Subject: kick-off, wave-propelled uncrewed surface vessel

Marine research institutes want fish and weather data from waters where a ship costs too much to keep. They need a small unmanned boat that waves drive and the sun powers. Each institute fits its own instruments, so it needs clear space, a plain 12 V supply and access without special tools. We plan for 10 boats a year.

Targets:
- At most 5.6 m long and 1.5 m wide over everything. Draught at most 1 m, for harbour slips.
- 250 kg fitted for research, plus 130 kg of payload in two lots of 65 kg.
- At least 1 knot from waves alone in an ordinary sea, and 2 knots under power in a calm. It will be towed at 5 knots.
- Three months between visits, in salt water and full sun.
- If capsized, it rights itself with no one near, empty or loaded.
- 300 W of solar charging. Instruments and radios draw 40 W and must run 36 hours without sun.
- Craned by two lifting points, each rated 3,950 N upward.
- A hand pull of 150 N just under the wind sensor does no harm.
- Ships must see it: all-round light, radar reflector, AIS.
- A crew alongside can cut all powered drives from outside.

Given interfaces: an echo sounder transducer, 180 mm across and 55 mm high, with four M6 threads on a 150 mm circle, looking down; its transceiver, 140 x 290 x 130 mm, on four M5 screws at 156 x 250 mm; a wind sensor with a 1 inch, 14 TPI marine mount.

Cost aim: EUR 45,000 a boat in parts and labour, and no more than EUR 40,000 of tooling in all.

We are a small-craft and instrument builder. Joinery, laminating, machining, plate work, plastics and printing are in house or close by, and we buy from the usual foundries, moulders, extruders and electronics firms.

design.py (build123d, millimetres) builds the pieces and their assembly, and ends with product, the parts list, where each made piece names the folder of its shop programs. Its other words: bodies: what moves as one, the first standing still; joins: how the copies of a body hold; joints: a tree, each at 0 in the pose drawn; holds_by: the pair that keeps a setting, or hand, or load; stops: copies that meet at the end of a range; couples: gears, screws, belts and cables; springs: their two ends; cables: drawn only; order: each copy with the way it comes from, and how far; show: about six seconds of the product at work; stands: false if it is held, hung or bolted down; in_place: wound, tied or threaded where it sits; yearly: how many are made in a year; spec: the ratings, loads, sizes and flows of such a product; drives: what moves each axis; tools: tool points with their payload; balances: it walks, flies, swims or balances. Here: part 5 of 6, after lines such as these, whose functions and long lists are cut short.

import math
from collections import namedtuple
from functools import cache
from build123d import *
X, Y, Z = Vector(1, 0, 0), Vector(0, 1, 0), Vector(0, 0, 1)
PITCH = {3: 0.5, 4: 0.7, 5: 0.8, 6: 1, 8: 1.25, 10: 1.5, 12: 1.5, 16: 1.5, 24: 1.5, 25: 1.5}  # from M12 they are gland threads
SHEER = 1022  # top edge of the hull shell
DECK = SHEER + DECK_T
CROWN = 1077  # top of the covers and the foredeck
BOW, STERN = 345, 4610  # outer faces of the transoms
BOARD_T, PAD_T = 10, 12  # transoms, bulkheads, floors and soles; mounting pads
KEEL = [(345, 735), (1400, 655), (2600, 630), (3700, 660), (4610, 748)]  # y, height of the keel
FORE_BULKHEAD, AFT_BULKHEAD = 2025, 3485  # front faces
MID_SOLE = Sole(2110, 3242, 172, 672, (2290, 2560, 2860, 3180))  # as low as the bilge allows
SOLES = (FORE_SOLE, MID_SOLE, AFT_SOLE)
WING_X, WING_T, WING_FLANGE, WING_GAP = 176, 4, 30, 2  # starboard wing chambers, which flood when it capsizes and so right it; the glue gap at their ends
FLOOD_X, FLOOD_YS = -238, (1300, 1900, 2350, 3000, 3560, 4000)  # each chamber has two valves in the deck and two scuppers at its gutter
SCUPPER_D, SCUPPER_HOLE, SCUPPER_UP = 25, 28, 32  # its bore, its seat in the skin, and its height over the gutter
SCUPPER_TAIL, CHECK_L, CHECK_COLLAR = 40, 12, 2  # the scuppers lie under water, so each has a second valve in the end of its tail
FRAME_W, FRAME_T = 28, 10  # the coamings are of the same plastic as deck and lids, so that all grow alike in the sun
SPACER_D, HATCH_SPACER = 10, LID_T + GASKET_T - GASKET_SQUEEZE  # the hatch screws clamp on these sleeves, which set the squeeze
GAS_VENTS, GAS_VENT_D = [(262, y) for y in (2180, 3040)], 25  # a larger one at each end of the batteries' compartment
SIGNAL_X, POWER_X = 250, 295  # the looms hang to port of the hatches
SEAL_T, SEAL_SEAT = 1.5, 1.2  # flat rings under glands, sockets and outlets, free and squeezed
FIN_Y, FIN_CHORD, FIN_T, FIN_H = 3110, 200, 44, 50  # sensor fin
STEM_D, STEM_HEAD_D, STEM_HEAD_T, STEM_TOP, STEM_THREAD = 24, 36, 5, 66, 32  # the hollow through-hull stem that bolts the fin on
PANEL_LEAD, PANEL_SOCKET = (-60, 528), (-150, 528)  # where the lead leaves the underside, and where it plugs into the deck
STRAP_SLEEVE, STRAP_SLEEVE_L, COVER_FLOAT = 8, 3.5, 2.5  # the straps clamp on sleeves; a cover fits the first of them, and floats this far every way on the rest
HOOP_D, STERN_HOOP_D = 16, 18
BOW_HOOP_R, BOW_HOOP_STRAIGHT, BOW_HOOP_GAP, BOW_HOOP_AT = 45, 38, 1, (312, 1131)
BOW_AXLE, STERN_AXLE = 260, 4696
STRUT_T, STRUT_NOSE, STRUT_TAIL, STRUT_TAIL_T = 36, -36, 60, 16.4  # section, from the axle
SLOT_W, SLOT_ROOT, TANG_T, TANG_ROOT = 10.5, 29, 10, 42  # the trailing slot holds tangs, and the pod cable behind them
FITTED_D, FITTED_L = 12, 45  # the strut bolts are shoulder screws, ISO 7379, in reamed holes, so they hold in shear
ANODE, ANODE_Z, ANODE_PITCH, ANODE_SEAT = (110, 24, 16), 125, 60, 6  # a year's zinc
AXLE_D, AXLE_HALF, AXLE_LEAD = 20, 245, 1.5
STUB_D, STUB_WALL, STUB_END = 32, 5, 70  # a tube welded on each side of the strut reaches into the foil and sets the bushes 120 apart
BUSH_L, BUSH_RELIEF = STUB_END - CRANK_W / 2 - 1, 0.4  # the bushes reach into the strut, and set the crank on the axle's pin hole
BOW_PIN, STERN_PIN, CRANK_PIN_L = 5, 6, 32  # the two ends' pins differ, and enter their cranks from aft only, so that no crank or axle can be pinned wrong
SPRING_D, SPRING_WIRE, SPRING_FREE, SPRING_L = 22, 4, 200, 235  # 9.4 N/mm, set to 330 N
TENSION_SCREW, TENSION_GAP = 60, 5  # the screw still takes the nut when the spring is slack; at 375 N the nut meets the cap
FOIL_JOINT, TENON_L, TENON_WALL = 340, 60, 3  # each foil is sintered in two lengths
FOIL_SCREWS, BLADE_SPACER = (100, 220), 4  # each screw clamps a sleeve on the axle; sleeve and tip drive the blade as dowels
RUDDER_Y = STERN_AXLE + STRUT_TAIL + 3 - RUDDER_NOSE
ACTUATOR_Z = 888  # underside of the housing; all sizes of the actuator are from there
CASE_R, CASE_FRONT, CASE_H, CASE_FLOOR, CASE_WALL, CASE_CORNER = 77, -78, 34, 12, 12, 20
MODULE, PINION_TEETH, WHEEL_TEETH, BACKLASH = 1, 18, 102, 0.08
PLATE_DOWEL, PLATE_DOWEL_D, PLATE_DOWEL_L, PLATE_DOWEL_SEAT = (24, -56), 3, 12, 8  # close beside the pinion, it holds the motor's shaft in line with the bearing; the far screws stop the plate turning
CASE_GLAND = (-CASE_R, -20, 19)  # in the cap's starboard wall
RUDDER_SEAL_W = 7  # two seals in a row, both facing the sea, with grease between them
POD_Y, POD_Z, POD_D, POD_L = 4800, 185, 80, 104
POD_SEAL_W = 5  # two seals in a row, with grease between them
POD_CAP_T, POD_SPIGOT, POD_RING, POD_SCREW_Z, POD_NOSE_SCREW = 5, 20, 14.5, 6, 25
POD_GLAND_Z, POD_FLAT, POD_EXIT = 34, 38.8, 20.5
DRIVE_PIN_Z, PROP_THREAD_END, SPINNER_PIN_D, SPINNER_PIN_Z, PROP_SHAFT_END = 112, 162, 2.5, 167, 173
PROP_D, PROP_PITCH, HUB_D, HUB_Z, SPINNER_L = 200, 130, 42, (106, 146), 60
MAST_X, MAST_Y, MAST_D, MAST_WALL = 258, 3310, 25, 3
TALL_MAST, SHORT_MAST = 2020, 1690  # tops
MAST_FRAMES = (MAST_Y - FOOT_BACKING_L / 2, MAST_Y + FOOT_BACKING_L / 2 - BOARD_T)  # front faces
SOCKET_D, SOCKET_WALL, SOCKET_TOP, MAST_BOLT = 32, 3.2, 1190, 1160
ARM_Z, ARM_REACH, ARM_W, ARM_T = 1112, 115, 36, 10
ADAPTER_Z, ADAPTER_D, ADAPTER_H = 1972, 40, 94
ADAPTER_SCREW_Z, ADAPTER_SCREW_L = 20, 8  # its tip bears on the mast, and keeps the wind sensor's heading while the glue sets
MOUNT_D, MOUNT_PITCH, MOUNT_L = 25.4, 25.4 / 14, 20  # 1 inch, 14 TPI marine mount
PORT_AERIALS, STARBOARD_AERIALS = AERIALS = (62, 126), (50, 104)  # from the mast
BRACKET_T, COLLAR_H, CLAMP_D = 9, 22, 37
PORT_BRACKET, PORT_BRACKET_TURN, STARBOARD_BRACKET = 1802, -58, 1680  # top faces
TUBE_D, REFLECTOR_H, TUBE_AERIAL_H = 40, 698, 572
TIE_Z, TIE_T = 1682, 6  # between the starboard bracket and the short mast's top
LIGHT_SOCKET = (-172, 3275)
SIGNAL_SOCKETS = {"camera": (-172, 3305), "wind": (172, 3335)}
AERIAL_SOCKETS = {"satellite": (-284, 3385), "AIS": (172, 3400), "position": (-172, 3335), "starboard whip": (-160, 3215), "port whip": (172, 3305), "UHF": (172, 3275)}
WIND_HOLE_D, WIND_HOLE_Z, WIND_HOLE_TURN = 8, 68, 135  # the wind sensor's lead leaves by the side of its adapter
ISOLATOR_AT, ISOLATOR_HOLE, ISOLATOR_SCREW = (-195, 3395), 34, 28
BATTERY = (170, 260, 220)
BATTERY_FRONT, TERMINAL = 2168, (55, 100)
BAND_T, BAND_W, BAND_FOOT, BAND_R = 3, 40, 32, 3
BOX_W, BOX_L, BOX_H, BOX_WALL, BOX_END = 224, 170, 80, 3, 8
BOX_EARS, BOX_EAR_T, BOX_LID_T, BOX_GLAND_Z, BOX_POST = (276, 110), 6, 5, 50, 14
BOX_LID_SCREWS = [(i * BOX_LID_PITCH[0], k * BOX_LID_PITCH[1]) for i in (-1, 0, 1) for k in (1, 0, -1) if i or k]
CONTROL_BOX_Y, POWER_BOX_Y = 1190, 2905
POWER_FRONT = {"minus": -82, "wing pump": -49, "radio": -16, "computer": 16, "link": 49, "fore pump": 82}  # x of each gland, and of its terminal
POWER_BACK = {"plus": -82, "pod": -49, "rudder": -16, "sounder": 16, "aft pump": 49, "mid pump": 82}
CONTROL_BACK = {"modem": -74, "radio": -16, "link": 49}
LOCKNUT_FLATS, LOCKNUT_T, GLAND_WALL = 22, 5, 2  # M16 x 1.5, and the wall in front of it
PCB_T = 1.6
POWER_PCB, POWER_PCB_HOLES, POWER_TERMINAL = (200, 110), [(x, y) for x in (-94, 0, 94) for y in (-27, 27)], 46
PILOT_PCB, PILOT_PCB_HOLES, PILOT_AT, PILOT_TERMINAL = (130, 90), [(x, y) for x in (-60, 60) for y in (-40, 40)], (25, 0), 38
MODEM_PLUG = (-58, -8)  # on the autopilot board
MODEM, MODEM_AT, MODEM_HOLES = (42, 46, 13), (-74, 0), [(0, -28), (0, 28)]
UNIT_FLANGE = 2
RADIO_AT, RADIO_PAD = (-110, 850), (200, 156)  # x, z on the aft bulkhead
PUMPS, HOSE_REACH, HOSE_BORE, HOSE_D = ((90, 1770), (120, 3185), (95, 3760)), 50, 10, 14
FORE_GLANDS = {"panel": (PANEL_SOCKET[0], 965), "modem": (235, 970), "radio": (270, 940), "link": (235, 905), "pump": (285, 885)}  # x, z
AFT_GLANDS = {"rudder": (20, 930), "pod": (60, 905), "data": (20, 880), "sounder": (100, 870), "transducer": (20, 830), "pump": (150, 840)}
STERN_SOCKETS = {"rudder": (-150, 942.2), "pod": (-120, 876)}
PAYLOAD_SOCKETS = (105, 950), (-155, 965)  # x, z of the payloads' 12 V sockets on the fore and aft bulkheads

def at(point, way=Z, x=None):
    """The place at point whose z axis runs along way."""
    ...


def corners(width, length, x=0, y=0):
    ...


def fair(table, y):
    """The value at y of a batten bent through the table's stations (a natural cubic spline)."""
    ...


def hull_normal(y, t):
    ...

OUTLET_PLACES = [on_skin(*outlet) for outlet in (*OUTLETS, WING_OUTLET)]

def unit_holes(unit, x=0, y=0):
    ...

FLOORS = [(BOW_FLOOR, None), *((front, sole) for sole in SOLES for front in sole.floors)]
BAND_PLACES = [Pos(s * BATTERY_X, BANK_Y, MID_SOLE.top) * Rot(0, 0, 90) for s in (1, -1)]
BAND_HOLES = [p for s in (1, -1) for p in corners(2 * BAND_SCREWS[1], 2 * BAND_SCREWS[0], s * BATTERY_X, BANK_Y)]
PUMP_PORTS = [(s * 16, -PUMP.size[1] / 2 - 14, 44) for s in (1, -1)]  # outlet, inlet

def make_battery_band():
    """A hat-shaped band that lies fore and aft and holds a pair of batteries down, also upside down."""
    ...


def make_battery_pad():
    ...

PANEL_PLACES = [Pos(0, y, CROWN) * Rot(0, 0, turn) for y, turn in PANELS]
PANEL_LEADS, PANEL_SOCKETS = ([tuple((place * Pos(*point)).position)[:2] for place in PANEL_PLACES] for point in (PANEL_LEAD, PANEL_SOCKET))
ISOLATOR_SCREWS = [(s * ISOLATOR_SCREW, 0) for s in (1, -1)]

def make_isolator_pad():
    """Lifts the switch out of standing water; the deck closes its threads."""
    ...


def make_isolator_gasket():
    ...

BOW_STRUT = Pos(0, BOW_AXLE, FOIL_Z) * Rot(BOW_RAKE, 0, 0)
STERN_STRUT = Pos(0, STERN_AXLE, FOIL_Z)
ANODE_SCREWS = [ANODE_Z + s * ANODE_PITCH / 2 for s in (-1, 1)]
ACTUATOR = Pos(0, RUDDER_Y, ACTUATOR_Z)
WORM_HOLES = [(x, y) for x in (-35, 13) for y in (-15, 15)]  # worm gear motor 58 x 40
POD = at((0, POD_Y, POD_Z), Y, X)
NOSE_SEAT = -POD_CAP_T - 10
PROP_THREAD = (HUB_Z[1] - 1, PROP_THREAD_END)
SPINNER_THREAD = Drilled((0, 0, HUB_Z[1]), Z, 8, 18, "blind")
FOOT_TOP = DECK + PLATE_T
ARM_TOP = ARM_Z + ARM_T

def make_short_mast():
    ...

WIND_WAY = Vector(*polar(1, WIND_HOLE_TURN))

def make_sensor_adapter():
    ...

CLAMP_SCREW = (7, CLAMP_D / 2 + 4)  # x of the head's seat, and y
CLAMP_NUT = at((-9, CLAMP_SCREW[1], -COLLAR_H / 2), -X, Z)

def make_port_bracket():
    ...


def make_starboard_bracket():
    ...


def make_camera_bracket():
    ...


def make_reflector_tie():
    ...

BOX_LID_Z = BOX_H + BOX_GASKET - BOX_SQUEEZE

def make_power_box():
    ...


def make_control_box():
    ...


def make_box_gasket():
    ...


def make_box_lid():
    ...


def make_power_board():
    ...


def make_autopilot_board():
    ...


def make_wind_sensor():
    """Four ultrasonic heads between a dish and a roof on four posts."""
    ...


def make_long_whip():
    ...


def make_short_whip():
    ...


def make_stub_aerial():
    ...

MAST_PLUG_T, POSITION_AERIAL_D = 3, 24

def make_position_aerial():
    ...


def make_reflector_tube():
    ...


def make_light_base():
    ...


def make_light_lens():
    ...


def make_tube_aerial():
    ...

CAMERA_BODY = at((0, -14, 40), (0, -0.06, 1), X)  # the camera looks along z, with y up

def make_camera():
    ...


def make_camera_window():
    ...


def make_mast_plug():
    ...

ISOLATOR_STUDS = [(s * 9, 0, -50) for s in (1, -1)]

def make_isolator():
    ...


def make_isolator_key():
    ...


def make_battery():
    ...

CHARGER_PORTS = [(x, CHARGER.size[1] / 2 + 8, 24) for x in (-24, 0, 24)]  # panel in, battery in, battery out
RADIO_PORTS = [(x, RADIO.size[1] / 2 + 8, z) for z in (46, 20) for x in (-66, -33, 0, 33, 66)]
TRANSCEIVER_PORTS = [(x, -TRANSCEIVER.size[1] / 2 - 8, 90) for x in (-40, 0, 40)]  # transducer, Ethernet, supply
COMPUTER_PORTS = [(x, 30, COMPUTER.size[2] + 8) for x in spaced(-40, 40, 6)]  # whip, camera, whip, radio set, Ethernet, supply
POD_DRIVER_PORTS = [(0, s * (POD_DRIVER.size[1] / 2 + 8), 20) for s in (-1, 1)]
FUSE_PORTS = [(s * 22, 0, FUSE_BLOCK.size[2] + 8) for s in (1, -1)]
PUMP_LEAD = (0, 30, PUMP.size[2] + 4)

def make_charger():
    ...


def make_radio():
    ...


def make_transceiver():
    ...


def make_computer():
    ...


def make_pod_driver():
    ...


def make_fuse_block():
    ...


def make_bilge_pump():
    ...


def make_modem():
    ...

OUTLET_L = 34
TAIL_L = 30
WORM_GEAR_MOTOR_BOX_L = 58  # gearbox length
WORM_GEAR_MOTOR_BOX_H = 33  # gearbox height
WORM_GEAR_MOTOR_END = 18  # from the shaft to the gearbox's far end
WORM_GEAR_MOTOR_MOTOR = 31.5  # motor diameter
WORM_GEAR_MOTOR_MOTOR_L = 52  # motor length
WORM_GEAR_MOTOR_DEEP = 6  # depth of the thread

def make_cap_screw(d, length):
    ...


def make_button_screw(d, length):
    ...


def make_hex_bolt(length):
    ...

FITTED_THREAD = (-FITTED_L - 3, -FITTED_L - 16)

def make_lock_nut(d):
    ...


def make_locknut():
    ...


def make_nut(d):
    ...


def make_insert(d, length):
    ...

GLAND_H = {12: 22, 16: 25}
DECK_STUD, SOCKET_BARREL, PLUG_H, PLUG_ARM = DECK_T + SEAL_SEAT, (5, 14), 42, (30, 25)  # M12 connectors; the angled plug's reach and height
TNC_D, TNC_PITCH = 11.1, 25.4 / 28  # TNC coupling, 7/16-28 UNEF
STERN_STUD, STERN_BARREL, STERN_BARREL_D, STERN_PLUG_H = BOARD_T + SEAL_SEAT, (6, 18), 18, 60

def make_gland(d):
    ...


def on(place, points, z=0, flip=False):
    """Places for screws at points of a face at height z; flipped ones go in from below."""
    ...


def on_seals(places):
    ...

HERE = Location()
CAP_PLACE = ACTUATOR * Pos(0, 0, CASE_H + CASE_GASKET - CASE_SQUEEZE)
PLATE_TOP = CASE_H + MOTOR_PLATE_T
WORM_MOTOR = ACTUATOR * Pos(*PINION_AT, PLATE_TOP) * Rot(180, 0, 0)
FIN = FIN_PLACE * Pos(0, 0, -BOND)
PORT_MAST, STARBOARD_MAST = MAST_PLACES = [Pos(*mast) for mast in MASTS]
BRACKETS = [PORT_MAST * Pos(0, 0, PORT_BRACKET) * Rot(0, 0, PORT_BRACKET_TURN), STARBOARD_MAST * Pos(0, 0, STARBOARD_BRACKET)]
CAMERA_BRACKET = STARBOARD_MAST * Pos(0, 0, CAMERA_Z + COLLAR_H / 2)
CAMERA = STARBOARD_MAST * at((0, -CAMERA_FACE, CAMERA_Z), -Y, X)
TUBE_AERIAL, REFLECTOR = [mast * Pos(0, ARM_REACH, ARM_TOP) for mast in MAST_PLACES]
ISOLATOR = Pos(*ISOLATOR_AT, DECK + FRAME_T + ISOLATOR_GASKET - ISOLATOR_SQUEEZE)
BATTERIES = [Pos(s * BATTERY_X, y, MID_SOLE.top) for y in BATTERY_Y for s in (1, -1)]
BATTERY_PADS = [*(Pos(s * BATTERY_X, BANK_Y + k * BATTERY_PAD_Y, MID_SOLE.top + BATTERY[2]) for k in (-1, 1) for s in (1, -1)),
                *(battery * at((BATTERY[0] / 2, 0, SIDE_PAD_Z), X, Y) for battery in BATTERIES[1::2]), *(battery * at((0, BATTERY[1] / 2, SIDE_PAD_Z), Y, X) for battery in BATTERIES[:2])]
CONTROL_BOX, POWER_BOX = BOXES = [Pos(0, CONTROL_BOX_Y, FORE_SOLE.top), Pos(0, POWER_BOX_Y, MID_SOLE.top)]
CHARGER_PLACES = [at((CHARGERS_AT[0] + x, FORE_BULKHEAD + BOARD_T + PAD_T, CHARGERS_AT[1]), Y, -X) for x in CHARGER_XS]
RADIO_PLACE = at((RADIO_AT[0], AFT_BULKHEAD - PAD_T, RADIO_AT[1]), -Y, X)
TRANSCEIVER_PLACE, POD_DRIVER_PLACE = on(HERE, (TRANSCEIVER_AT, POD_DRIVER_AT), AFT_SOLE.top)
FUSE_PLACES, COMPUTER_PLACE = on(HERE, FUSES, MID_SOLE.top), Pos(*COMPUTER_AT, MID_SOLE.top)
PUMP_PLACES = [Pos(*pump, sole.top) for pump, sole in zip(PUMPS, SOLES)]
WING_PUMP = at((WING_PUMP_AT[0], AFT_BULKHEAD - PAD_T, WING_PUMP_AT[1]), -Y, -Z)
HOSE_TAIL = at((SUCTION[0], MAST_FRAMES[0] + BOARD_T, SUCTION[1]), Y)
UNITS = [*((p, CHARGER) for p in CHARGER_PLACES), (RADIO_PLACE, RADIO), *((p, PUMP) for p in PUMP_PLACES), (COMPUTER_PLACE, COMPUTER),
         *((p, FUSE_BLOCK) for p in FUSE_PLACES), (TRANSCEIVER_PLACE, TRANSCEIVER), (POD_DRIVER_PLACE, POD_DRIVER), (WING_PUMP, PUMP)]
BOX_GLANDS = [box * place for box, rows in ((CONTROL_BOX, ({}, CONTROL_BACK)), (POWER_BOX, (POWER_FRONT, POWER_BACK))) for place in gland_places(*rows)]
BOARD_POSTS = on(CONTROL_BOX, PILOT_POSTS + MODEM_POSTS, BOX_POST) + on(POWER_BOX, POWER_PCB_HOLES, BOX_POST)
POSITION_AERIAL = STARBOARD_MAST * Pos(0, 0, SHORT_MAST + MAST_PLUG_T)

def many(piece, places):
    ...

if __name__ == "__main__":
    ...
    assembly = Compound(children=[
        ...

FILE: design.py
        STARBOARD_MAST * Pos(0, 0, FOOT_TOP) * make_short_mast(),  # Short mast-1
        *many(make_cap_screw(5, 40), [mast * at((SOCKET_D / 2, 0, MAST_BOLT), X) for mast in MAST_PLACES]),  # Mast bolt
        *many(make_lock_nut(5), [mast * at((-SOCKET_D / 2, 0, MAST_BOLT), -X) for mast in MAST_PLACES]),  # Mast nut
        STARBOARD_MAST * Pos(0, 0, SHORT_MAST) * make_mast_plug(),  # Mast plug-1
        POSITION_AERIAL * make_position_aerial(),  # Position aerial-1
        PORT_MAST * Pos(0, 0, ADAPTER_Z) * make_sensor_adapter(),  # Sensor adapter-1
        PORT_MAST * at((MAST_D / 2 + ADAPTER_SCREW_L, 0, ADAPTER_Z + ADAPTER_SCREW_Z), X) * make_button_screw(5, ADAPTER_SCREW_L),  # Adapter screw-1
        PORT_MAST * Pos(0, 0, ADAPTER_Z + ADAPTER_H) * make_wind_sensor(),  # Wind sensor-1
        BRACKETS[0] * make_port_bracket(),  # Port bracket-1
        BRACKETS[1] * make_starboard_bracket(),  # Starboard bracket-1
        CAMERA_BRACKET * make_camera_bracket(),  # Camera bracket-1
        *many(make_cap_screw(4, 20), [place * at((*CLAMP_SCREW, -COLLAR_H / 2), X) for place in (*BRACKETS, CAMERA_BRACKET)]),  # Clamp screw
        *many(make_nut(4), [place * CLAMP_NUT for place in (*BRACKETS, CAMERA_BRACKET)]),  # Clamp nut
        *many(make_nut(8), [p for bracket, aerials in zip(BRACKETS, AERIALS) for p in on(bracket, [(0, -y) for y in aerials], -BRACKET_T, True)]),  # Aerial nut
        CAMERA * make_insert(8, 10),  # Camera insert-1
        BRACKETS[0] * Pos(0, -PORT_AERIALS[1]) * make_long_whip(),  # Long whip-1
        *many(make_short_whip(), [bracket * Pos(0, -aerials[0]) for bracket, aerials in zip(BRACKETS, AERIALS)]),  # Short whip
        BRACKETS[1] * Pos(0, -STARBOARD_AERIALS[1]) * make_stub_aerial(),  # Stub aerial-1
        CAMERA * make_camera(),  # Camera-1
        CAMERA * CAMERA_BODY * make_camera_window(),  # Camera window-1
        REFLECTOR * make_reflector_tube(),  # Radar reflector-1
        REFLECTOR * Pos(0, 0, REFLECTOR_H) * make_light_base(),  # Light base-1
        REFLECTOR * Pos(0, 0, REFLECTOR_H + 90) * make_light_lens(),  # Light lens-1
        STARBOARD_MAST * Pos(0, 0, TIE_Z) * make_reflector_tie(),  # Reflector tie-1
        TUBE_AERIAL * make_tube_aerial(),  # Tube aerial-1
        *many(make_hex_bolt(25), [place * at((0, 0, -ARM_T), -Z) for place in (REFLECTOR, TUBE_AERIAL)]),  # Tube bolt
        Pos(*ISOLATOR_AT, DECK) * make_isolator_pad(),  # Isolator pad-1
        Pos(*ISOLATOR_AT, DECK + FRAME_T) * make_isolator_gasket(),  # Isolator gasket-1
        ISOLATOR * make_isolator(),  # Isolator-1
        ISOLATOR * make_isolator_key(),  # Isolator key-1
        *many(make_cap_screw(4, 12), on(ISOLATOR, ISOLATOR_SCREWS, 4)),  # Isolator screw

        *many(make_battery(), BATTERIES),  # Battery
        *many(make_battery_band(), BAND_PLACES),  # Battery band
        *many(make_battery_pad(), BATTERY_PADS),  # Battery pad
        *many(make_button_screw(5, 16), on(HERE, BAND_HOLES, MID_SOLE.top + BAND_T)),  # Band screw
        *many(make_charger(), CHARGER_PLACES),  # Charge controller
        RADIO_PLACE * make_radio(),  # Radio set-1
        COMPUTER_PLACE * make_computer(),  # Payload computer-1
        *many(make_bilge_pump(), [*PUMP_PLACES, WING_PUMP]),  # Bilge pump
        FUSE_PLACES[0] * make_fuse_block(),  # Main fuse-1
        FUSE_PLACES[1] * make_fuse_block(),  # Charge fuse-1
        TRANSCEIVER_PLACE * make_transceiver(),  # Echo sounder-1
        POD_DRIVER_PLACE * make_pod_driver(),  # Pod driver-1
        *many(make_button_screw(5, 12), [p for place, unit in UNITS for p in on(place, unit_holes(unit), UNIT_FLANGE)]),  # Unit screw
        CONTROL_BOX * make_control_box(),  # Control box-1
        POWER_BOX * make_power_box(),  # Power box-1
        *many(make_insert(3, 6), BOARD_POSTS),  # Board insert
        *many(make_insert(4, 8), [p for box in BOXES for p in on(box, BOX_LID_SCREWS, BOX_LID_Z)]),  # Lid insert
        *many(make_locknut(), [place * Pos(0, 0, -GLAND_WALL - LOCKNUT_T) for place in BOX_GLANDS]),  # Gland nut
        *many(make_gland(16), on_seals(BOX_GLANDS)),  # Box gland
        CONTROL_BOX * Pos(*PILOT_AT, BOX_POST) * make_autopilot_board(),  # Autopilot board-1
        CONTROL_BOX * Pos(*MODEM_AT, BOX_POST) * make_modem(),  # Satellite modem-1
        POWER_BOX * Pos(0, 0, BOX_POST) * make_power_board(),  # Power board-1
        *many(make_button_screw(3, 8), [post * Pos(0, 0, PCB_T) for post in BOARD_POSTS]),  # Board screw
        *many(make_box_gasket(), [box * Pos(0, 0, BOX_H) for box in BOXES]),  # Box gasket
        *many(make_box_lid(), [box * Pos(0, 0, BOX_LID_Z) for box in BOXES]),  # Box lid
        *many(make_button_screw(4, 16), [p for box in BOXES for p in on(box, BOX_LID_SCREWS, BOX_LID_Z + BOX_LID_T)]),  # Box lid screw
        *many(make_button_screw(5, 16), [p for box in BOXES for p in on(box, corners(*BOX_EARS), BOX_EAR_T)]),  # Box foot screw
    ])


# ================================================================ cables
def spot(place, *point):
    return (place * Pos(*point)).position


def lead(d, finish, *route):
    """A cable along straight runs, bent at each corner with a radius of three diameters."""
    route = [Vector(p) for p in route]
    ways = [(b - a).normalized() for a, b in zip(route, route[1:])]
    points = [(route[0], ways[0])]
    for corner, before, after in zip(route[1:], ways, ways[1:]):
        half = math.radians(before.get_angle(after)) / 2
        radius = 3.1 * d
        points.append((corner - before * radius * math.tan(half), before))
        if half > 0.3:
            points.append((corner + (after - before).normalized() * radius * (1 / math.cos(half) - 1), (before + after).normalized()))
        points.append((corner + after * radius * math.tan(half), after))
    points.append((route[-1], ways[-1]))
    return {"d": d, "finish": finish, "through": [["hull", [round(v, 2) for v in p], [round(v, 4) for v in way]] for p, way in points]}


def above(point, z):
    return Vector(point.X, point.Y, z)


def arch(a, b, z):
    return a, above(a, z), above(b, z), b


def from_box(box, x, side, terminal, reach=36):
    """From a terminal on the board, up and out through the gland beside it."""
    start = spot(box, x, side * terminal, BOX_POST + PCB_T + 8)
    return start, spot(box, x, side * terminal, BOX_GLAND_Z), spot(box, x, side * (BOX_L / 2 + GLAND_H[16] + reach), BOX_GLAND_Z)


def power_front(name):
    return from_box(POWER_BOX, POWER_FRONT[name], -1, POWER_TERMINAL)


def power_back(name):
    return from_box(POWER_BOX, POWER_BACK[name], 1, POWER_TERMINAL)


def control_back(name):
    return from_box(CONTROL_BOX, CONTROL_BACK[name], 1, PILOT_TERMINAL)[::-1]


def lane(gland, y0, y1):
    return (gland[0], y0, gland[1]), (gland[0], y1, gland[1])


def down_to(port, z):
    return above(port, z), port


def pigtail(socket, drop=45):
    return (*socket, SHEER), (*socket, SHEER - drop)


def to_radio(port, z=RADIO_AT[1] + 100):
    return down_to(spot(RADIO_PLACE, *RADIO_PORTS[port]), z)


def to_computer(port, z=800):
    return down_to(spot(COMPUTER_PLACE, *COMPUTER_PORTS[port]), z)


def to_control_box(name, z):
    """Forward along the port side, round the payload."""
    return *lane(FORE_GLANDS[name], 2110, CONTROL_BOX_Y + 230), above(control_back(name)[0], z), *control_back(name)[:2]


def to_angled_plug(socket):
    """From outboard, clear of the bay's hatch and the isolator's key."""
    (x, y), (reach, height) = socket, PLUG_ARM
    z = DECK + SEAL_SEAT + height
    return (x - reach - 38, y, z), (x - reach, y, z)


def to_straight_plug(socket):
    return down_to(Vector(*socket, DECK + SEAL_SEAT + PLUG_H), DECK + PLUG_H + 20)


def panel_loop(place):
    """Slack that lets the cover be raised until a hand reaches its plug."""
    (x, y), floor, plug = PANEL_LEAD, DECK + 5 - CROWN, DECK + SEAL_SEAT + PLUG_ARM[1] - CROWN
    return [spot(place, *point) for point in ((x, y, -6), (x, y, floor), (200, y, floor), (200, y - 36, floor), (-230, y - 36, floor), (-230, y, plug), (PANEL_SOCKET[0] - PLUG_ARM[0], y, plug))]


def hoses(pump, outlet):
    """Suction and delivery; a stainless clip holds each end on its barb and isn't drawn"""
    out, inlet = (spot(pump, *port) for port in PUMP_PORTS)
    tail, inside = spot(outlet, 0, 0, SEAL_SEAT - OUTLET_L), spot(outlet, 0, 0, -OUTLET_L - 70)
    sump = Vector(inlet.X, inlet.Y - HOSE_REACH, fair(KEEL, inlet.Y - HOSE_REACH) + 22)
    return [lead(HOSE_D, "clear plastic", out, out - Y * HOSE_REACH, above(out - Y * HOSE_REACH, 925), inside, tail), lead(HOSE_D, "clear plastic", inlet, above(sump, inlet.Z), sump)]


def wing_hoses():
    """From the mid chamber's gutter through the aft mast frame to the pump, and under the radio set to the outlet."""
    out, inlet = (spot(WING_PUMP, *port) for port in PUMP_PORTS)
    gutter, tail, inside = spot(HOSE_TAIL, 0, 0, SEAL_SEAT + TAIL_L), *(spot(OUTLET_PLACES[-1], 0, 0, z) for z in (SEAL_SEAT - OUTLET_L, -OUTLET_L - 85))
    return [lead(HOSE_D, "clear plastic", inlet, inlet - X * 160, (gutter.X, inlet.Y, gutter.Z), gutter),
            lead(HOSE_D, "clear plastic", out, out - X * HOSE_REACH, (-40, inside.Y, out.Z), above(inside, out.Z), inside, tail)]


RED, BLACK, GREY, BLUE = "red rubber", "black rubber", "dark grey rubber", "blue rubber"
PLUS, MINUS = ([spot(battery, TERMINAL[0], s * TERMINAL[1], BATTERY[2] + 8) for battery in BATTERIES] for s in (-1, 1))

(FUSE_OUT, FUSE_IN), (CHARGE_OUT, CHARGE_IN) = ([spot(place, *port) for port in FUSE_PORTS] for place in FUSE_PLACES)
SWITCH_IN, SWITCH_OUT = (spot(ISOLATOR, *stud_end) for stud_end in ISOLATOR_STUDS)
PAYLOAD_FEEDS = SWITCH_OUT - X * 6.5, SWITCH_OUT + Y * 6.5  # beside the main cable on the same stud
PAYLOAD_IN = [Vector(x, y, z) for (x, z), y in zip(PAYLOAD_SOCKETS, (FORE_BULKHEAD + BOARD_T, AFT_BULKHEAD))]
BOW_LINE = Vector(0, BOW_HOOP_AT[0] + BOW_HOOP_STRAIGHT / 2 + BOW_HOOP_R + HOOP_D / 2, BOW_HOOP_AT[1])  # the aft end of the bow hoop
CHARGE = [[spot(place, *port) for port in CHARGER_PORTS] for place in CHARGER_PLACES]
PANEL_IN = [Vector(x, y, SHEER) for x, y in PANEL_SOCKETS]
DRIVER_IN, DRIVER_OUT = (spot(POD_DRIVER_PLACE, *port) for port in POD_DRIVER_PORTS)
SOUNDER_SIGNAL, SOUNDER_DATA, SOUNDER_SUPPLY = (spot(TRANSCEIVER_PLACE, *port) for port in TRANSCEIVER_PORTS)
PUMP_LEADS = [spot(place, *PUMP_LEAD) for place in (*PUMP_PLACES, WING_PUMP)]
AERIAL_FEET = [[spot(bracket, 0, -y, -14) for y in aerials] for bracket, aerials in zip(BRACKETS, AERIALS)]
ACTUATOR_IN = spot(CAP_PLACE, -CASE_R + CASE_WALL + 10, *CASE_GLAND[1:])
MOTOR_TAGS = [spot(WORM_MOTOR, WORM_GEAR_MOTOR_END - WORM_GEAR_MOTOR_BOX_L - WORM_GEAR_MOTOR_MOTOR_L - 7, s * 0.33 * WORM_GEAR_MOTOR_MOTOR, -WORM_GEAR_MOTOR_BOX_H / 2) for s in (1, -1)]
POD_IN = spot(POD, 0, -POD_FLAT + 9, POD_GLAND_Z)
SLOT_Y, POD_ARCH = STERN_AXLE + SLOT_ROOT + SLOT_W / 2, POD_Z + POD_FLAT + GLAND_H[12] + 24
MODEM_TOP = CONTROL_BOX * Pos(*MODEM_AT, BOX_POST + MODEM[2])
WIND_OUT = spot(PORT_MAST, 0, 0, ADAPTER_Z + WIND_HOLE_Z)
STERN_IN, STERN_OUT = STERN - BOARD_T, STERN + SEAL_SEAT + STERN_PLUG_H  # where the stern sockets' tails and their plugs' cables begin
LINK_Z = PLUS[0].Z + 32  # the lowest of the cables over the batteries
ANODE_BOND, POD_BOND = spot(STERN_STRUT, STRUT_T / 2 + ANODE_SEAT + 5, 0, ANODE_SCREWS[1]), spot(POD, POD_NOSE_SCREW, 0, NOSE_SEAT - 6)


def down_the_mast(foot, mast, offset, top, bottom=ARM_Z - 10):
    return foot, foot - Z * 26, spot(mast, *offset, top), spot(mast, *offset, bottom)


def service_loop(reach, z):
    """Slack inside the actuator, so that its cap can be lifted off and laid beside it."""
    return ACTUATOR_IN, ACTUATOR_IN + X * reach, spot(ACTUATOR, reach - 55, 38, z), spot(ACTUATOR, -46, 38, z)


CABLES = [
    *(lead(8, RED, *arch(PLUS[a], PLUS[b], LINK_Z + up)) for a, b, up in ((0, 1, 0), (2, 3, 0), (1, 3, 24))),
    *(lead(8, BLACK, *arch(MINUS[a], MINUS[b], LINK_Z + up)) for a, b, up in ((0, 1, 0), (2, 3, 0), (0, 2, 24))),
    lead(8, RED, PLUS[2], above(PLUS[2], LINK_Z + 8), (200, 2540, LINK_Z + 8), *down_to(FUSE_IN, LINK_Z + 30)),
    lead(8, RED, FUSE_OUT, above(FUSE_OUT, 850), (160, 2960, 850), (20, 3250, 870), *down_to(SWITCH_IN, 880)),
    lead(8, RED, *power_back("plus"), (-160, 3110, 790), (-160, 3300, 790), *down_to(SWITCH_OUT, 790)),
    lead(8, BLACK, *power_front("minus"), above(power_front("minus")[-1], LINK_Z + 8), *down_to(MINUS[3], LINK_Z + 8)),
    *(lead(5, BLACK, *panel_loop(place)) for place in PANEL_PLACES),
    lead(5, BLACK, PANEL_IN[0], above(PANEL_IN[0], FORE_GLANDS["panel"][1]), lane(FORE_GLANDS["panel"], 0, 2095)[1], *down_to(CHARGE[0][0], 900)),
    lead(5, BLACK, PANEL_IN[1], above(PANEL_IN[1], 1002), (POWER_X - 40, 3020, 1002), *lane((POWER_X, 992), 2980, 2240), *down_to(CHARGE[1][0], 992)),
    lead(5, BLACK, PANEL_IN[2], above(PANEL_IN[2], 990), (110, 3390, 990), (110, 3220, 990), *lane((POWER_X, 980), 2990, 2200), *down_to(CHARGE[2][0], 980)),
    *(lead(6, GREY, *arch(CHARGE[k][2], CHARGE[k + 1][1], 864 + 12 * k)) for k in (0, 1)),
    lead(7, RED, CHARGE[0][1], above(CHARGE[0][1], 915), *lane((6 - WING_X, 915), 2150, 2680), *down_to(CHARGE_IN, 915)),
    lead(7, RED, *arch(CHARGE_OUT, PLUS[3], LINK_Z + 44)),
    lead(7, BLACK, *arch(CHARGE[2][2], MINUS[0], LINK_Z + 44)),
    lead(8, GREY, *power_front("link"), above(power_front("link")[-1], 900), *lane((SIGNAL_X, 962), 2680, 2270), *to_control_box("link", 870), control_back("link")[2]),
    lead(6, GREY, *to_radio(4, 960)[::-1], (-44, 3300, 960), *lane((SIGNAL_X, 976), 2990, 2270), *to_control_box("radio", 900), control_back("radio")[2]),
    lead(3, GREY, *arch(spot(CONTROL_BOX * Pos(*PILOT_AT), *MODEM_PLUG, BOX_POST + PCB_T + 3), spot(MODEM_TOP, -8, -8, 0), CONTROL_BOX.position.Z + BOX_GLAND_Z)),
    lead(5, BLACK, *pigtail(AERIAL_SOCKETS["satellite"], 82), (-100, 3385, SHEER - 82), (-100, 3280, 945), *lane((SIGNAL_X, 990), 2970, 2270), *to_control_box("modem", 925)[:-1],
         *down_to(spot(MODEM_TOP, 0, 15, 0), CONTROL_BOX.position.Z + BOX_GLAND_Z)),
    lead(5, BLUE, *power_front("fore pump"), above(power_front("fore pump")[-1], 870), (190, 2785, 890), *lane((POWER_X, 962), 2690, 2270), *lane(FORE_GLANDS["pump"], 2110, 1950), *down_to(PUMP_LEADS[0], 885)),
    lead(5, BLUE, *power_back("mid pump"), (70, 3120, 800), *down_to(PUMP_LEADS[1], 800)),
    lead(5, BLUE, *power_back("aft pump"), (49, 3260, 790), *lane(AFT_GLANDS["pump"], 3400, 3560), (170, 3680, 880), *down_to(PUMP_LEADS[2], 880)),
    lead(5, BLUE, *power_front("wing pump"), above(power_front("wing pump")[-1], 800), (PUMP_LEADS[3].X, 3050, 800), above(PUMP_LEADS[3] - Y * 190, 800), PUMP_LEADS[3] - Y * 90, PUMP_LEADS[3]),
    lead(5, RED, *power_front("radio"), above(power_front("radio")[-1], 905), (-100, 3000, 960), (-80, 3340, 975), *to_radio(2, 975)),
    lead(5, RED, *power_front("computer"), above(power_front("computer")[-1], 815), (-70, 3000, 815), *to_computer(5, 815)),
    lead(7, GREY, *power_back("rudder"), (-30, 3130, 850), *lane(AFT_GLANDS["rudder"], 3350, 3550), *lane((SIGNAL_X, 980), 3650, 4400), *lane(STERN_SOCKETS["rudder"], 4530, STERN_IN)),
    lead(7, GREY, *lane(STERN_SOCKETS["rudder"], STERN_OUT, ACTUATOR_IN.Y), ACTUATOR_IN),
    *(lead(1.5, colour, *service_loop(reach, z), (tag.X, RUDDER_Y - 5, ACTUATOR_Z + z), *down_to(tag, ACTUATOR_Z + z)) for tag, colour, reach, z in zip(MOTOR_TAGS, (RED, BLACK), (24, 28), (65, 68))),
    lead(2, BLUE, *service_loop(32, 50), spot(ACTUATOR, -46, 0, PLATE_TOP + 9), spot(ACTUATOR, -10, 0, PLATE_TOP + 9)),
    lead(8, GREY, *power_back("pod"), (-45, 3160, 780), (-30, 3260, 800), *lane(AFT_GLANDS["pod"], 3400, 3800), DRIVER_IN - Y * 45, DRIVER_IN),
    lead(6.5, BLACK, DRIVER_OUT, DRIVER_OUT + Y * 45, *lane((SIGNAL_X, 962), 4140, 4390), *lane(STERN_SOCKETS["pod"], 4530, STERN_IN)),
    lead(6.5, BLACK, *lane(STERN_SOCKETS["pod"], STERN_OUT, SLOT_Y), (0, SLOT_Y, STERN_SOCKETS["pod"][1]), (0, SLOT_Y, POD_ARCH), *down_to(POD_IN, POD_ARCH)),
    lead(2, BLACK, POD_BOND, POD_BOND - Y * 40, ANODE_BOND + Vector(12, 20, 0), ANODE_BOND + X * 12, ANODE_BOND),
    lead(7, GREY, *power_back("sounder"), (36, 3110, 770), (36, 3230, 830), *lane(AFT_GLANDS["sounder"], 3380, 3560), SOUNDER_SUPPLY - Y * 50, SOUNDER_SUPPLY),
    lead(8, BLACK, spot(FIN, 0, 0, -FIN_H), spot(FIN, 0, 0, STEM_TOP + 60), (0, 3260, 765), *lane(AFT_GLANDS["transducer"], 3400, 3560), SOUNDER_SIGNAL - Y * 60, SOUNDER_SIGNAL),
    lead(6, BLUE, *to_computer(4, 760)[::-1], (-60, 3300, 860), *lane(AFT_GLANDS["data"], 3410, 3560), SOUNDER_DATA - Y * 55, SOUNDER_DATA),
    lead(5, GREY, *to_computer(3, 830)[::-1], (-80, 3330, 935), *to_radio(3, 945)),
    lead(4, BLACK, above(WIND_OUT, ADAPTER_Z + ADAPTER_H + MOUNT_L + 1), WIND_OUT, WIND_OUT + WIND_WAY * 34, above(WIND_OUT + WIND_WAY * 23, ADAPTER_Z - 40), above(WIND_OUT + WIND_WAY * 23, PORT_BRACKET - 40),
         above(WIND_OUT + WIND_WAY * 16, 1700), above(WIND_OUT + WIND_WAY * 20, 1210), *to_straight_plug(SIGNAL_SOCKETS["wind"])),
    lead(4, BLACK, *down_the_mast(AERIAL_FEET[0][1], PORT_MAST, (-9, -17), 1690, 1210), *to_straight_plug(AERIAL_SOCKETS["UHF"])),
    lead(4, BLACK, *down_the_mast(AERIAL_FEET[0][0], PORT_MAST, (-17, -8), 1700, 1210), *to_straight_plug(AERIAL_SOCKETS["port whip"])),
    lead(4, BLACK, spot(REFLECTOR, 0, -15, 18), spot(REFLECTOR, 0, -33, 18), spot(STARBOARD_MAST, 26, 15, ARM_TOP + 18), *to_angled_plug(LIGHT_SOCKET)),
    lead(5, BLUE, AERIAL_FEET[1][1], AERIAL_FEET[1][1] - Z * 26, spot(STARBOARD_MAST, -42, -70, 1560), spot(STARBOARD_MAST, -16, -12, 1350), spot(STARBOARD_MAST, -30, -10, 1180),
         *to_straight_plug(AERIAL_SOCKETS["satellite"])),
    lead(4, BLACK, spot(TUBE_AERIAL, -15, 0, 6), spot(TUBE_AERIAL, -34, 0, 6), *to_straight_plug(AERIAL_SOCKETS["AIS"])),
    lead(4, BLACK, AERIAL_FEET[1][0], AERIAL_FEET[1][0] - Z * 26, spot(STARBOARD_MAST, -34, -36, 1550), spot(STARBOARD_MAST, -4, -18, 1380), spot(STARBOARD_MAST, 6, -20, 1150),
         *to_straight_plug(AERIAL_SOCKETS["starboard whip"])),
    lead(4, BLACK, *down_the_mast(spot(CAMERA, 0, -25, 4), STARBOARD_MAST, (15, -12), 1400, 1210), *to_straight_plug(SIGNAL_SOCKETS["camera"])),
    lead(3, BLACK, *(spot(POSITION_AERIAL, *point) for point in ((POSITION_AERIAL_D / 2, 0, 5), (23, 0, 5), (22, 0, -170), (15, 2, -260), (19, 4, -480))), *to_straight_plug(AERIAL_SOCKETS["position"])),
    lead(4, BLACK, *pigtail(AERIAL_SOCKETS["AIS"], 20), *to_radio(5, SHEER - 20)),
    *(lead(4, BLACK, *pigtail(socket, drop), (x, MAST_FRAMES[1] - 20, SHEER - drop), (x, MAST_FRAMES[1] + 30, SHEER - drop), *to_radio(port, SHEER - drop - 10))
      for socket, drop, x, port in ((AERIAL_SOCKETS["position"], 55, -120, 1), (LIGHT_SOCKET, 40, -108, 7), (AERIAL_SOCKETS["UHF"], 40, 60, 8), (SIGNAL_SOCKETS["wind"], 52, 85, 9))),
    lead(4, BLACK, *pigtail(AERIAL_SOCKETS["starboard whip"], 120), *to_computer(0)),
    *(lead(4, BLACK, *pigtail(socket, 90), (x, MAST_FRAMES[0] + 20, 920), *to_computer(port)) for socket, x, port in ((SIGNAL_SOCKETS["camera"], -135, 1), (AERIAL_SOCKETS["port whip"], -100, 2))),
    *(hose for pump, outlet in zip(PUMP_PLACES, OUTLET_PLACES) for hose in hoses(pump, outlet)),
    *wing_hoses(),
    # the payload sockets' leads, along the starboard side
    lead(4, RED, PAYLOAD_FEEDS[0], above(PAYLOAD_FEEDS[0], 870), (8 - WING_X, 3330, 870), *lane((8 - WING_X, 930), 2700, 2180), PAYLOAD_IN[0] + Vector(-3, 75, 0), PAYLOAD_IN[0] - X * 3),
    lead(4, BLACK, PAYLOAD_IN[0] + X * 3, PAYLOAD_IN[0] + Vector(3, 60, 0), *down_to(MINUS[0], LINK_Z + 20)),
    lead(4, RED, PAYLOAD_FEEDS[1], above(PAYLOAD_FEEDS[1], 965), PAYLOAD_IN[1] + Vector(-3, -45, 0), PAYLOAD_IN[1] - X * 3),
    lead(4, BLACK, *down_to(MINUS[3], 990)[::-1], (8 - WING_X, 2780, 990), (8 - WING_X, 3330, 882), PAYLOAD_IN[1] + Vector(3, -45, 0), PAYLOAD_IN[1] + X * 3),
    # the crew's line on the bow hoop, 8 mm polyester; its splice and eye aren't drawn
    lead(8, "red plastic", BOW_LINE, BOW_LINE + Y * 41, (110, 470, CROWN + 7), (130, 805, CROWN + 7)),
]


# ================================================================ product
def copies(name, first, last=None):
    return [f"{name}-{k}" for k in range(first, (last or first) + 1)]


def put(names, way=Z, travel=60, **more):
    return {"put": [names] if isinstance(names, str) else names, "from": [round(v, 5) for v in way], "travel": travel, **more}


def led(names, *moves):
    """A step with several straight moves, from the piece's place outward."""
    return {"put": [names] if isinstance(names, str) else names, "path": [list(move) for move in moves]}


def group(name, first, *steps):
    return {"group": name, "steps": [{"put": [first]}, *steps]}


def made(material, finish, *names, **more):
    return {name: {"folder": name.lower().replace(" ", "_"), "material": material, "finish": finish, **more} for name in names}


def stainless(standard, *names):
    return {name: {"bought": standard, "material": "stainless steel 316", "finish": "stainless steel"} for name in names}


def bought(what, material, finish, grams, *threads):
    return {"bought": what, "material": material, "finish": finish, "grams": grams, **({"threads": list(threads)} if threads else {})}


def thread(male, d, start, end, pitch=None):
    return {"male": male, "d": d, "pitch": pitch or PITCH[d], "from": list(start), "to": list(end)}


def spring_pin(d, length, *names):
    return {name: bought(f"slotted spring pin ISO 8752 {d} x {length}, stainless", "stainless steel", "stainless steel", round(0.004 * d * d * length, 1)) for name in names}


def glued(base, *names):
    return [[name, base, "glue"] for name in names]


def welded(base, *names):
    return [[name, base, "weld"] for name in names]


def pressed(base, *names):
    return [[name, base, "press"] for name in names]


CRANKS, CRANK_PINS = {1: "Bow crank-1", 2: "Crank-1"}, {1: "Bow crank pin-1", 2: "Crank pin-1"}


def strut_steps(k, end, place):
    """One strut with its foils, built lying on the bench. Rod, spring and crank slide in from its foot; the bushes centre the crank, and a hand holds it for the axle."""
    up = spot(place, *Z) - place.position
    foil = lambda n, way: [group(f"foil {n}", f"Inner foil-{n}", put(f"Outer foil-{n}", way, TENON_L + 5), put(f"Tenon pin-{n}", Z, 30)), put(f"@foil {n}", way, AXLE_HALF)]
    return [put(f"Bush stub-{2 * k - 1}", X, 20), put(f"Bush stub-{2 * k}", -X, 20),
            group(f"rod {k}", f"{end} spring rod-1", put(f"Rod guide-{k}", up, 300), put(f"Tension nut-{k}", up, 10)),
            group(f"spring {k}", CRANKS[k], put(f"Hook thimble-{k}", X, 15), put(f"Foil spring-{k}", up, 30), put(f"@rod {k}", up, 30)),  # each hook is swung into its eye
            put(f"@spring {k}", -up, 1020), put(f"Foil bush-{2 * k - 1}", X, BUSH_L + 5), put(f"Foil bush-{2 * k}", -X, BUSH_L + 5), put(f"{end} axle-1", X, AXLE_HALF + STUB_END + 10),
            put(CRANK_PINS[k], Y, 80), put(copies("Stop pin", 2 * k - 1, 2 * k), X, 90),
            put(f"Strut cap-{k}", up, 10), put([f"Strut cap screw-{k}", f"Tension screw-{k}"], up, TENSION_SCREW + 5), put(f"Strut toe-{k}", -up, 10), put(f"Toe screw-{k}", -up, 20),
            put(f"Anode-{k}", X, 10), put(copies("Anode screw", 2 * k - 1, 2 * k), X, 25), *foil(2 * k - 1, X), *foil(2 * k, -X),
            put(copies("Blade spacer", 4 * k - 3, 4 * k), -Y, 40), put(copies("Foil screw", 4 * k - 3, 4 * k), -Y, 65)]


def strut_bolts(k):
    return [put(copies("Strut bolt", 2 * k - 1, 2 * k), X, 70), put(copies("Strut washer", 2 * k - 1, 2 * k), -X, 20), put(copies("Strut nut", 2 * k - 1, 2 * k), -X, 20)]


def mast_foot(k):
    return [group(f"foot {k}", f"Foot plate-{k}", put(f"Foot socket-{k}"), put(f"Foot gusset-{k}", Y, 40), put(f"Foot arm-{k}", Y, 20)), put(f"@foot {k}"),
            put(copies("Foot washer", 4 * k - 3, 4 * k), Z, 10), put(copies("Foot screw", 4 * k - 3, 4 * k), Z, 30)]


def cover_steps(k, name, *moves):
    rails = [put(copies("Cover rail", 2 * k - 1, 2 * k), -Z, 50), *[put(copies("Long rail", 1, 2), -Z, 50)] * (k == 2)]
    return [group(name, f"{name}-1", put([f"Solar panel-{k}", f"Solar cells-{k}"], Z, 20), put(f"Cover core-{k}", -Z, 30), *rails), led(f"@{name}", *moves),
            put(copies("Strap sleeve", 8 * k - 7, 8 * k), Z, 10), put(copies("Cover strap", 4 * k - 3, 4 * k), Z, 10), put(copies("Strap screw", 8 * k - 7, 8 * k), Z, 20)]


def skeleton_bay(end, wall, *steps):
    """The next bay of the skeleton: its inwales, what is halved into them, and the plate that ends it."""
    return [put(copies(f"{end} inwale", 1, 2), Y, 20), *steps, put(f"{wall}-1", Y, 20)]


def floored(end, floors):
    return put(floors, -Z, 20), put(f"{end} sole-1", Z, 380)


def bearing(name, k):
    return [f"{name} bearing outer-{k}", f"{name} bearing inner-{k}"]


GREY_PAINT, SEA_GREY, BLACK_ANODISED = "#b9c0c0 paint", "#8f9798 paint", "#1c1d1f anodised aluminium"
FLOOR_NAMES = [f"Floor {letter}" for letter in "ABCDEFGHIJKLM"]
FRAME_NAMES, ENDS = [*FLOOR_NAMES, "Fore mast frame", "Aft mast frame"], ("Fore", "Mid", "Aft")
FLOOR_COPIES = {end: [f"{name}-1" for name, (_, under) in zip(FLOOR_NAMES, FLOORS) if under is sole] for end, sole in zip(ENDS, SOLES)}
HALVED_FLOORS = {end: [name for name in floors if name != "Floor M-1"] for end, floors in FLOOR_COPIES.items()}
WALL_NAMES, BAY_NAMES = ("Bow doubler", "Floor A", "Fore bulkhead", "Fore mast frame", "Aft bulkhead", "Floor M", "Stern doubler"), ("Bow", "Fore", "Mid", "Bay", "Aft", "Stern")
INWALES, CHAMBERS = [f"{bay} inwale-{k}" for bay in BAY_NAMES for k in (1, 2)], [f"{end} wing chamber-1" for end in ENDS]
FLOOD_VALVES = range(1, len(FLOOD_YS) + 1)
BOW_UP, BOW_AFT, FIN_DOWN = spot(BOW_STRUT, 0, 0, 1) - BOW_STRUT.position, spot(BOW_STRUT, 0, 1, 0) - BOW_STRUT.position, hull_normal(FIN_Y, 1)
WORM_UNIT, POD_UNIT = "worm gear motor 12 V 10 rpm, 3.5 N m, 58 x 40, shaft 8 mm", "frameless torque motor 70 x 18, bore 40, 1.25 N m, Hall sensors"
PANEL_UNIT, CAMERA_UNIT = "flexible solar panel 18 V 100 W, 32 cells, 1100 x 546", "bullet camera 12 V 4 W, IP67"
REFLECTOR_UNIT, ISOLATOR_UNIT = "active radar reflector with all-round LED light 12 V 3 W", "battery isolator switch 12 V 100 A with key, IP67, ignition-protected to ISO 8846"
CHECK_UNIT = f"insert check valve for a {SCUPPER_D} bore, with silicone mushroom, opens at 0.5 mbar"
AERIAL_STUD, TUBE_SOCKET = thread(True, 8, (0, 0, 0), (0, 0, -14)), thread(False, 10, (0, 0, 0), (0, 0, 20))
DECK_THREAD, PLUG_BARREL = thread(True, 12, (0, 0, 0), (0, 0, -DECK_STUD)), [(0, 0, z) for z in SOCKET_BARREL]
STERN_COUPLING = (STERN_BARREL_D, *((0, 0, z) for z in STERN_BARREL), 1)
RUDDER_RATIO = WHEEL_TEETH / PINION_TEETH

product = {
    "name": "5 wave-propelled uncrewed surface vessel",
    "yearly": 10,
    "pieces": {
        **made("ASA", "#9aa3a3 paint", "Hull"),
        **made("ASA", GREY_PAINT, "Foredeck", "Locker lid", "Fore cover", "Mid cover", "Aft cover"),
        **made("ASA", "light grey plastic", "Bow transom", "Stern transom", "Fore bulkhead", "Aft bulkhead", *FRAME_NAMES, "Fore sole", "Mid sole", "Aft sole", "Battery cleat",
               "Bow doubler", "Stern doubler", "Charger pad", "Radio pad", "Pump pad", "Cable hanger", "Fore deck", "Aft deck", "Hatch lid", "Bay lid", "Locker ledge", "Bow blade",
               *(f"{bay} inwale" for bay in BAY_NAMES), *(f"{end} wing chamber" for end in ENDS), "Butt strap", "Hatch frame", "Bay frame", "Cover rail", "Long rail", "Flood cap"),
        **made("ASA", "black plastic", "Reflector tie"),
        **made("PA12", GREY_PAINT, "Bow cone", "Stern cone port", "Stern cone starboard"),
        **made("PA12", SEA_GREY, "Inner foil", "Outer foil", "Rudder blade", "Rudder head", "Sensor fin"),
        **made("PA12", "dark grey plastic", "Strut toe", "Gudgeon", "Pod nose", "Propeller", "Control box", "Power box"),
        **made("PA12", "#e4dfc4 plastic", "Port bracket", "Starboard bracket", "Camera bracket"),
        **made("rubber EPDM", "black rubber", "Fender", "Actuator gasket", "Isolator gasket"),
        **made("foam", "black rubber", "Hatch gasket", "Bay gasket", "Box gasket", "Battery pad", "Cover core"),  # closed-cell EPDM
        **made("stainless steel 316", "stainless steel", "Bow back plate", "Hoop lug", "Bow cheek", "Bow hoop", "Stern back plate", "Stern cheek", "Actuator shelf", "Stern hoop", "Hoop gusset", "Backing bar", "Chafe plate",
               "Crank", "Bow crank", "Bow axle", "Stern axle", "Bow spring rod", "Stern spring rod", "Rod guide", "Strut cap", "Output shaft", "Coupling", "Rudder stock",
               "Foot plate", "Foot socket", "Foot gusset", "Foot arm", "Battery band", "Flood sleeve"),
        **made("alloy steel 42CrMo4", "blackened steel", "Rudder pinion"),
        **made("aluminium 7075-T6", "aluminium", "Rudder wheel"),
        **made("aluminium 6063-T6", "grey anodised aluminium", "Bow strut", "Stern strut", "Bush stub"),
        **made("aluminium 6061-T6", "grey anodised aluminium", "Actuator case", "Actuator cap", "Bearing cartridge", "Pod housing", "Pod cap", "Cover block"),
        **made("acetal (POM)", "grey plastic", "Spinner", threads=[thread(False, 8, SPINNER_THREAD.at, (0, 0, HUB_Z[1] + SPINNER_THREAD.depth))]),
        **made("stainless steel 316", "stainless steel", "Propeller shaft", threads=[thread(True, 8, *((0, 0, z) for z in PROP_THREAD))]),
        **made("stainless steel 316", "stainless steel", "Fin stem", threads=[thread(True, STEM_D, (0, 0, STEM_TOP - STEM_THREAD), (0, 0, STEM_TOP))]),
        **made("aluminium 6061-T6", BLACK_ANODISED, "Tall mast", "Short mast"),
        **made("aluminium 5052-H32", BLACK_ANODISED, "Cover strap"),
        **made("aluminium 5052-H32", "anodised aluminium", "Foot backing", "Isolator pad", "Motor plate"),
        **made("acetal (POM)", "white plastic", "Foil bush", "Hook thimble"),
        **made("PVC", "white plastic", "Sensor adapter", "Flood pipe", "Link pipe", "Stem block"),
        **made("acrylic", "clear", "Box lid"),
        **made("FR4", "green", "Power board", "Autopilot board"),
        **stainless("ISO7380 M6x20", "Hatch screw"), **stainless("ISO7380 M6x18", "Transducer screw"), **stainless("ISO7380 M6x25", "Foot screw", "Cleat screw"), **stainless("ISO7380 M5x16", "Strap screw", "Box foot screw", "Locker screw", "Band screw"),
        **stainless("ISO7380 M5x12", "Unit screw"), **stainless("ISO7380 M4x16", "Box lid screw"), **stainless("ISO7380 M3x8", "Board screw"), **stainless("ISO7380 M3x6", "Sensor screw"),
        **stainless("ISO4762 M10x40", "Fixture bolt"), **stainless("ISO4762 M6x30", "Foil screw", "Rudder screw"), **stainless("ISO4762 M6x16", "Actuator foot screw"),
        **stainless("ISO4762 M5x55", "Actuator cap screw"), **stainless("ISO4762 M5x40", "Mast bolt"), **stainless("ISO4762 M5x35", "Fender bolt"), **stainless("ISO4762 M5x20", "Cone screw", "Pod nose screw"),
        **stainless("ISO4762 M5x12", "Anode screw"), **stainless("ISO4762 M4x20", "Clamp screw"), **stainless("ISO4762 M4x12", "Strut cap screw", "Cartridge screw", "Motor plate screw", "Isolator screw"),
        **stainless(f"ISO7380 M5x{ADAPTER_SCREW_L}", "Adapter screw"), **stainless("ISO10642 M5x20", "Block screw"), **stainless("ISO10642 M4x12", "Toe screw", "Pod screw"), **stainless("ISO10642 M4x10", "Motor screw"), **stainless("ISO4026 M4x5", "Pinion set screw"),
        **stainless("ISO4017 M10x25", "Tube bolt"), **stainless("ISO7040 M10", "Strut nut"), **stainless("ISO7040 M5", "Fender nut", "Mast nut"),
        **stainless("ISO4032 M4", "Clamp nut"), **stainless("ISO4035 M8", "Aerial nut"), **stainless("ISO7089 M10", "Fixture washer", "Strut washer"),
        **stainless("ISO4032 M6", "Tension nut"), **stainless("ISO7089 M6", "Foot washer"), **stainless("ISO7089 M5", "Cone washer", "Pod nose washer"), **stainless("INSERT M6x8", "Hatch insert"),
        **spring_pin(6, 30, "Stop pin"), **spring_pin(5, 28, "Coupling pin"), **spring_pin(5, 20, "Tang pin"), **spring_pin(5, 24, "Tenon pin"),
        **spring_pin(4, 24, "Drive pin"), **spring_pin(SPINNER_PIN_D, 30, "Spinner pin"), **spring_pin(BOW_PIN, CRANK_PIN_L, "Bow crank pin"), **spring_pin(STERN_PIN, CRANK_PIN_L, "Crank pin"),
        **{f"{name} bearing {part}": {"bought": f"BEARING {size}"} for name, size in (("Rudder", "6003"), ("Pinion", "688"), ("Pod", "6001")) for part in ("outer", "inner")},
        **{name: {"bought": f"GLAND M{d}", "finish": "black plastic"} for name, d in (("Wall gland", 16), ("Box gland", 16), ("Actuator gland", 16), ("Pod gland", 12))},
        "Cartridge O-ring": {"bought": "ORING 39x2", "material": "rubber NBR"},
        "Pod O-ring": {"bought": "ORING 67x2", "material": "rubber NBR"},
        "Sensor magnet": {"bought": "MAGNET 6x3"},  # magnetised across its diameter
        "Rudder stop pin": bought("hardened dowel pin ISO 8734 6 x 16", "hardened steel", "steel", 3.5),
        "Plate dowel": bought(f"hardened dowel pin ISO 8734 {PLATE_DOWEL_D} x {PLATE_DOWEL_L}", "hardened steel", "steel", 0.7),
        "Tension screw": bought(f"socket cap screw M6 x {TENSION_SCREW}, threaded to the head, with a locking patch", "stainless steel 316", "stainless steel", 14, thread(True, 6, (0, 0, 0), (0, 0, -TENSION_SCREW))),
        "Strut bolt": bought(f"shoulder screw {FITTED_D} x {FITTED_L}, M10, ISO 7379, stainless A4", "stainless steel 316", "stainless steel", 63, thread(True, 10, *((0, 0, z) for z in FITTED_THREAD))),
        "Stem nut": bought("thin nut ISO 8675 M24 x 1.5, stainless A4", "stainless steel 316", "stainless steel", 64, thread(False, STEM_D, (0, 0, 0), (0, 0, 12))),
        "Hatch spacer": bought(f"spacer sleeve 6.4 x 10 x {HATCH_SPACER}, stainless", "stainless steel", "stainless steel", 4.4),
        "Blade spacer": bought(f"spacer sleeve 6.4 x 10 x {BLADE_SPACER}, stainless", "stainless steel", "stainless steel", 1.5),
        "Strap sleeve": bought(f"spacer sleeve 5.3 x {STRAP_SLEEVE} x {STRAP_SLEEVE_L}, stainless", "stainless steel", "stainless steel", 0.8),
        "Foil spring": bought(f"tension spring {SPRING_WIRE} x {SPRING_D}, free length {SPRING_FREE}, 9.4 N/mm, with hooks, shot-peened super duplex stainless 1.4410", "stainless steel 1.4410", "stainless steel", 238),
        **{name: bought("two-part methacrylate adhesive resin, gap-filling to 12", "resin", "#d9d6c8 plastic", grams) for name, grams in (("Frame fillets", 2600), ("Inwale fillets", 190), ("Chamber fillets", 550))},
        "Hose tail": bought("hose tail M16 x 1.5 for 10 mm hose", "PA6", "dark grey plastic", 6, thread(True, 16, (0, 0, 0), (0, 0, -BOARD_T - SEAL_SEAT))),
        "Gland seal": bought("flat sealing ring 16 x 21 x 1.5, EPDM", "rubber EPDM", "black rubber", 0.25),
        "Socket seal": bought("flat sealing ring 12 x 17 x 1.5, EPDM", "rubber EPDM", "black rubber", 0.2),
        "Gas vent seal": bought("flat sealing ring 25 x 30 x 1.5, EPDM", "rubber EPDM", "black rubber", 0.4),
        "Deck socket": bought("panel socket M12, T-coded, IP68, 12 A, with pigtail", "stainless steel", "stainless steel", 14, DECK_THREAD, thread(True, 12, *PLUG_BARREL, 1)),
        "Angled plug": bought("angled cable plug M12, T-coded, IP68, 12 A", "plastic", "black plastic", 15, thread(False, 12, *PLUG_BARREL, 1)),
        "Signal socket": bought("panel socket M12, A-coded, 8 poles, IP68, with screened pigtail", "stainless steel", "stainless steel", 14, DECK_THREAD, thread(True, 12, *PLUG_BARREL, 1)),
        "Straight plug": bought("straight cable plug M12, A-coded, 8 poles, IP68", "plastic", "black plastic", 15, thread(False, 12, *PLUG_BARREL, 1)),
        "Aerial socket": bought("TNC bulkhead socket 50 ohm, IP68, M12 body, on a coaxial lead", "brass", "nickel", 16, DECK_THREAD, thread(True, TNC_D, *PLUG_BARREL, TNC_PITCH)),
        "Aerial plug": bought("TNC cable plug 50 ohm, IP68, with boot", "brass", "black plastic", 16, thread(False, TNC_D, *PLUG_BARREL, TNC_PITCH)),
        "Stern socket": bought("bulkhead socket M16, 3 poles of 20 A and 6 signal poles, IP68, with lead", "stainless steel", "stainless steel", 50,
                               thread(True, 16, (0, 0, 0), (0, 0, -STERN_STUD)), thread(True, *STERN_COUPLING)),
        "Payload socket": bought("bulkhead socket M16, 2 poles of 12 A, IP68 also unplugged, with leads and a sealed 2 A in-line fuse, ignition-protected to ISO 8846", "stainless steel", "stainless steel", 50,
                                 thread(True, 16, (0, 0, 0), (0, 0, -STERN_STUD))),
        "Stern plug": bought("cable plug, 3 poles of 20 A and 6 signal poles, IP68, each keyed to its socket", "plastic", "black plastic", 35, thread(False, *STERN_COUPLING)),

        "Breather": bought("membrane vent plug M12 x 1.5, IP68", "PA6", "dark grey plastic", 2, DECK_THREAD),
        "Gas vent": bought("high-flow membrane vent plug M25 x 1.5, IP68", "PA6", "dark grey plastic", 9, thread(True, GAS_VENT_D, (0, 0, 0), (0, 0, -DECK_STUD))),
        "Scupper": bought(f"bond-in non-return flap scupper, bore {SCUPPER_D}, tail {SCUPPER_TAIL}", "ASA", "#9aa3a3 plastic", 12),
        "Check valve": bought(CHECK_UNIT, "ABS", "white plastic", 4.2),
        "Check disc": bought(CHECK_UNIT, "silicone", "black rubber", 0.3),
        "Rudder seal": bought(f"rotary shaft seal 17 x 30 x {RUDDER_SEAL_W}, FKM, rubber-cased, with stainless spring", "rubber FKM", "black rubber", 8),
        "Pod seal": bought(f"rotary shaft seal 12 x 22 x {POD_SEAL_W}, FKM, with stainless spring", "rubber FKM", "black rubber", 3),
        "Wheel key": bought("parallel key DIN6885 A 5 x 5 x 14, steel C45", "steel", "steel", 2.5),
        "Wheel circlip": bought("shaft circlip DIN 471 17 x 1, groove 16.2 x 1.1", "spring steel", "blackened steel", 0.8),
        "Rudder gearbox": bought(WORM_UNIT, "zinc alloy", "zinc alloy", 230, *(thread(False, 4, (x, y, 0), (x, y, -WORM_GEAR_MOTOR_DEEP)) for x, y in WORM_HOLES)),
        "Rudder motor": bought(WORM_UNIT, "nickel steel", "nickel", 160),
        "Rudder motor tags": bought(WORM_UNIT, "brass", "brass", 0.22),
        "Rudder motor shaft": bought(WORM_UNIT, "steel", "steel", 18.7),
        "Angle sensor": bought("absolute magnetic angle sensor 5 V, analogue output", "plastic", "black plastic", 12),
        "Pod stator": bought(POD_UNIT, "laminated silicon steel", "steel", 160.6),
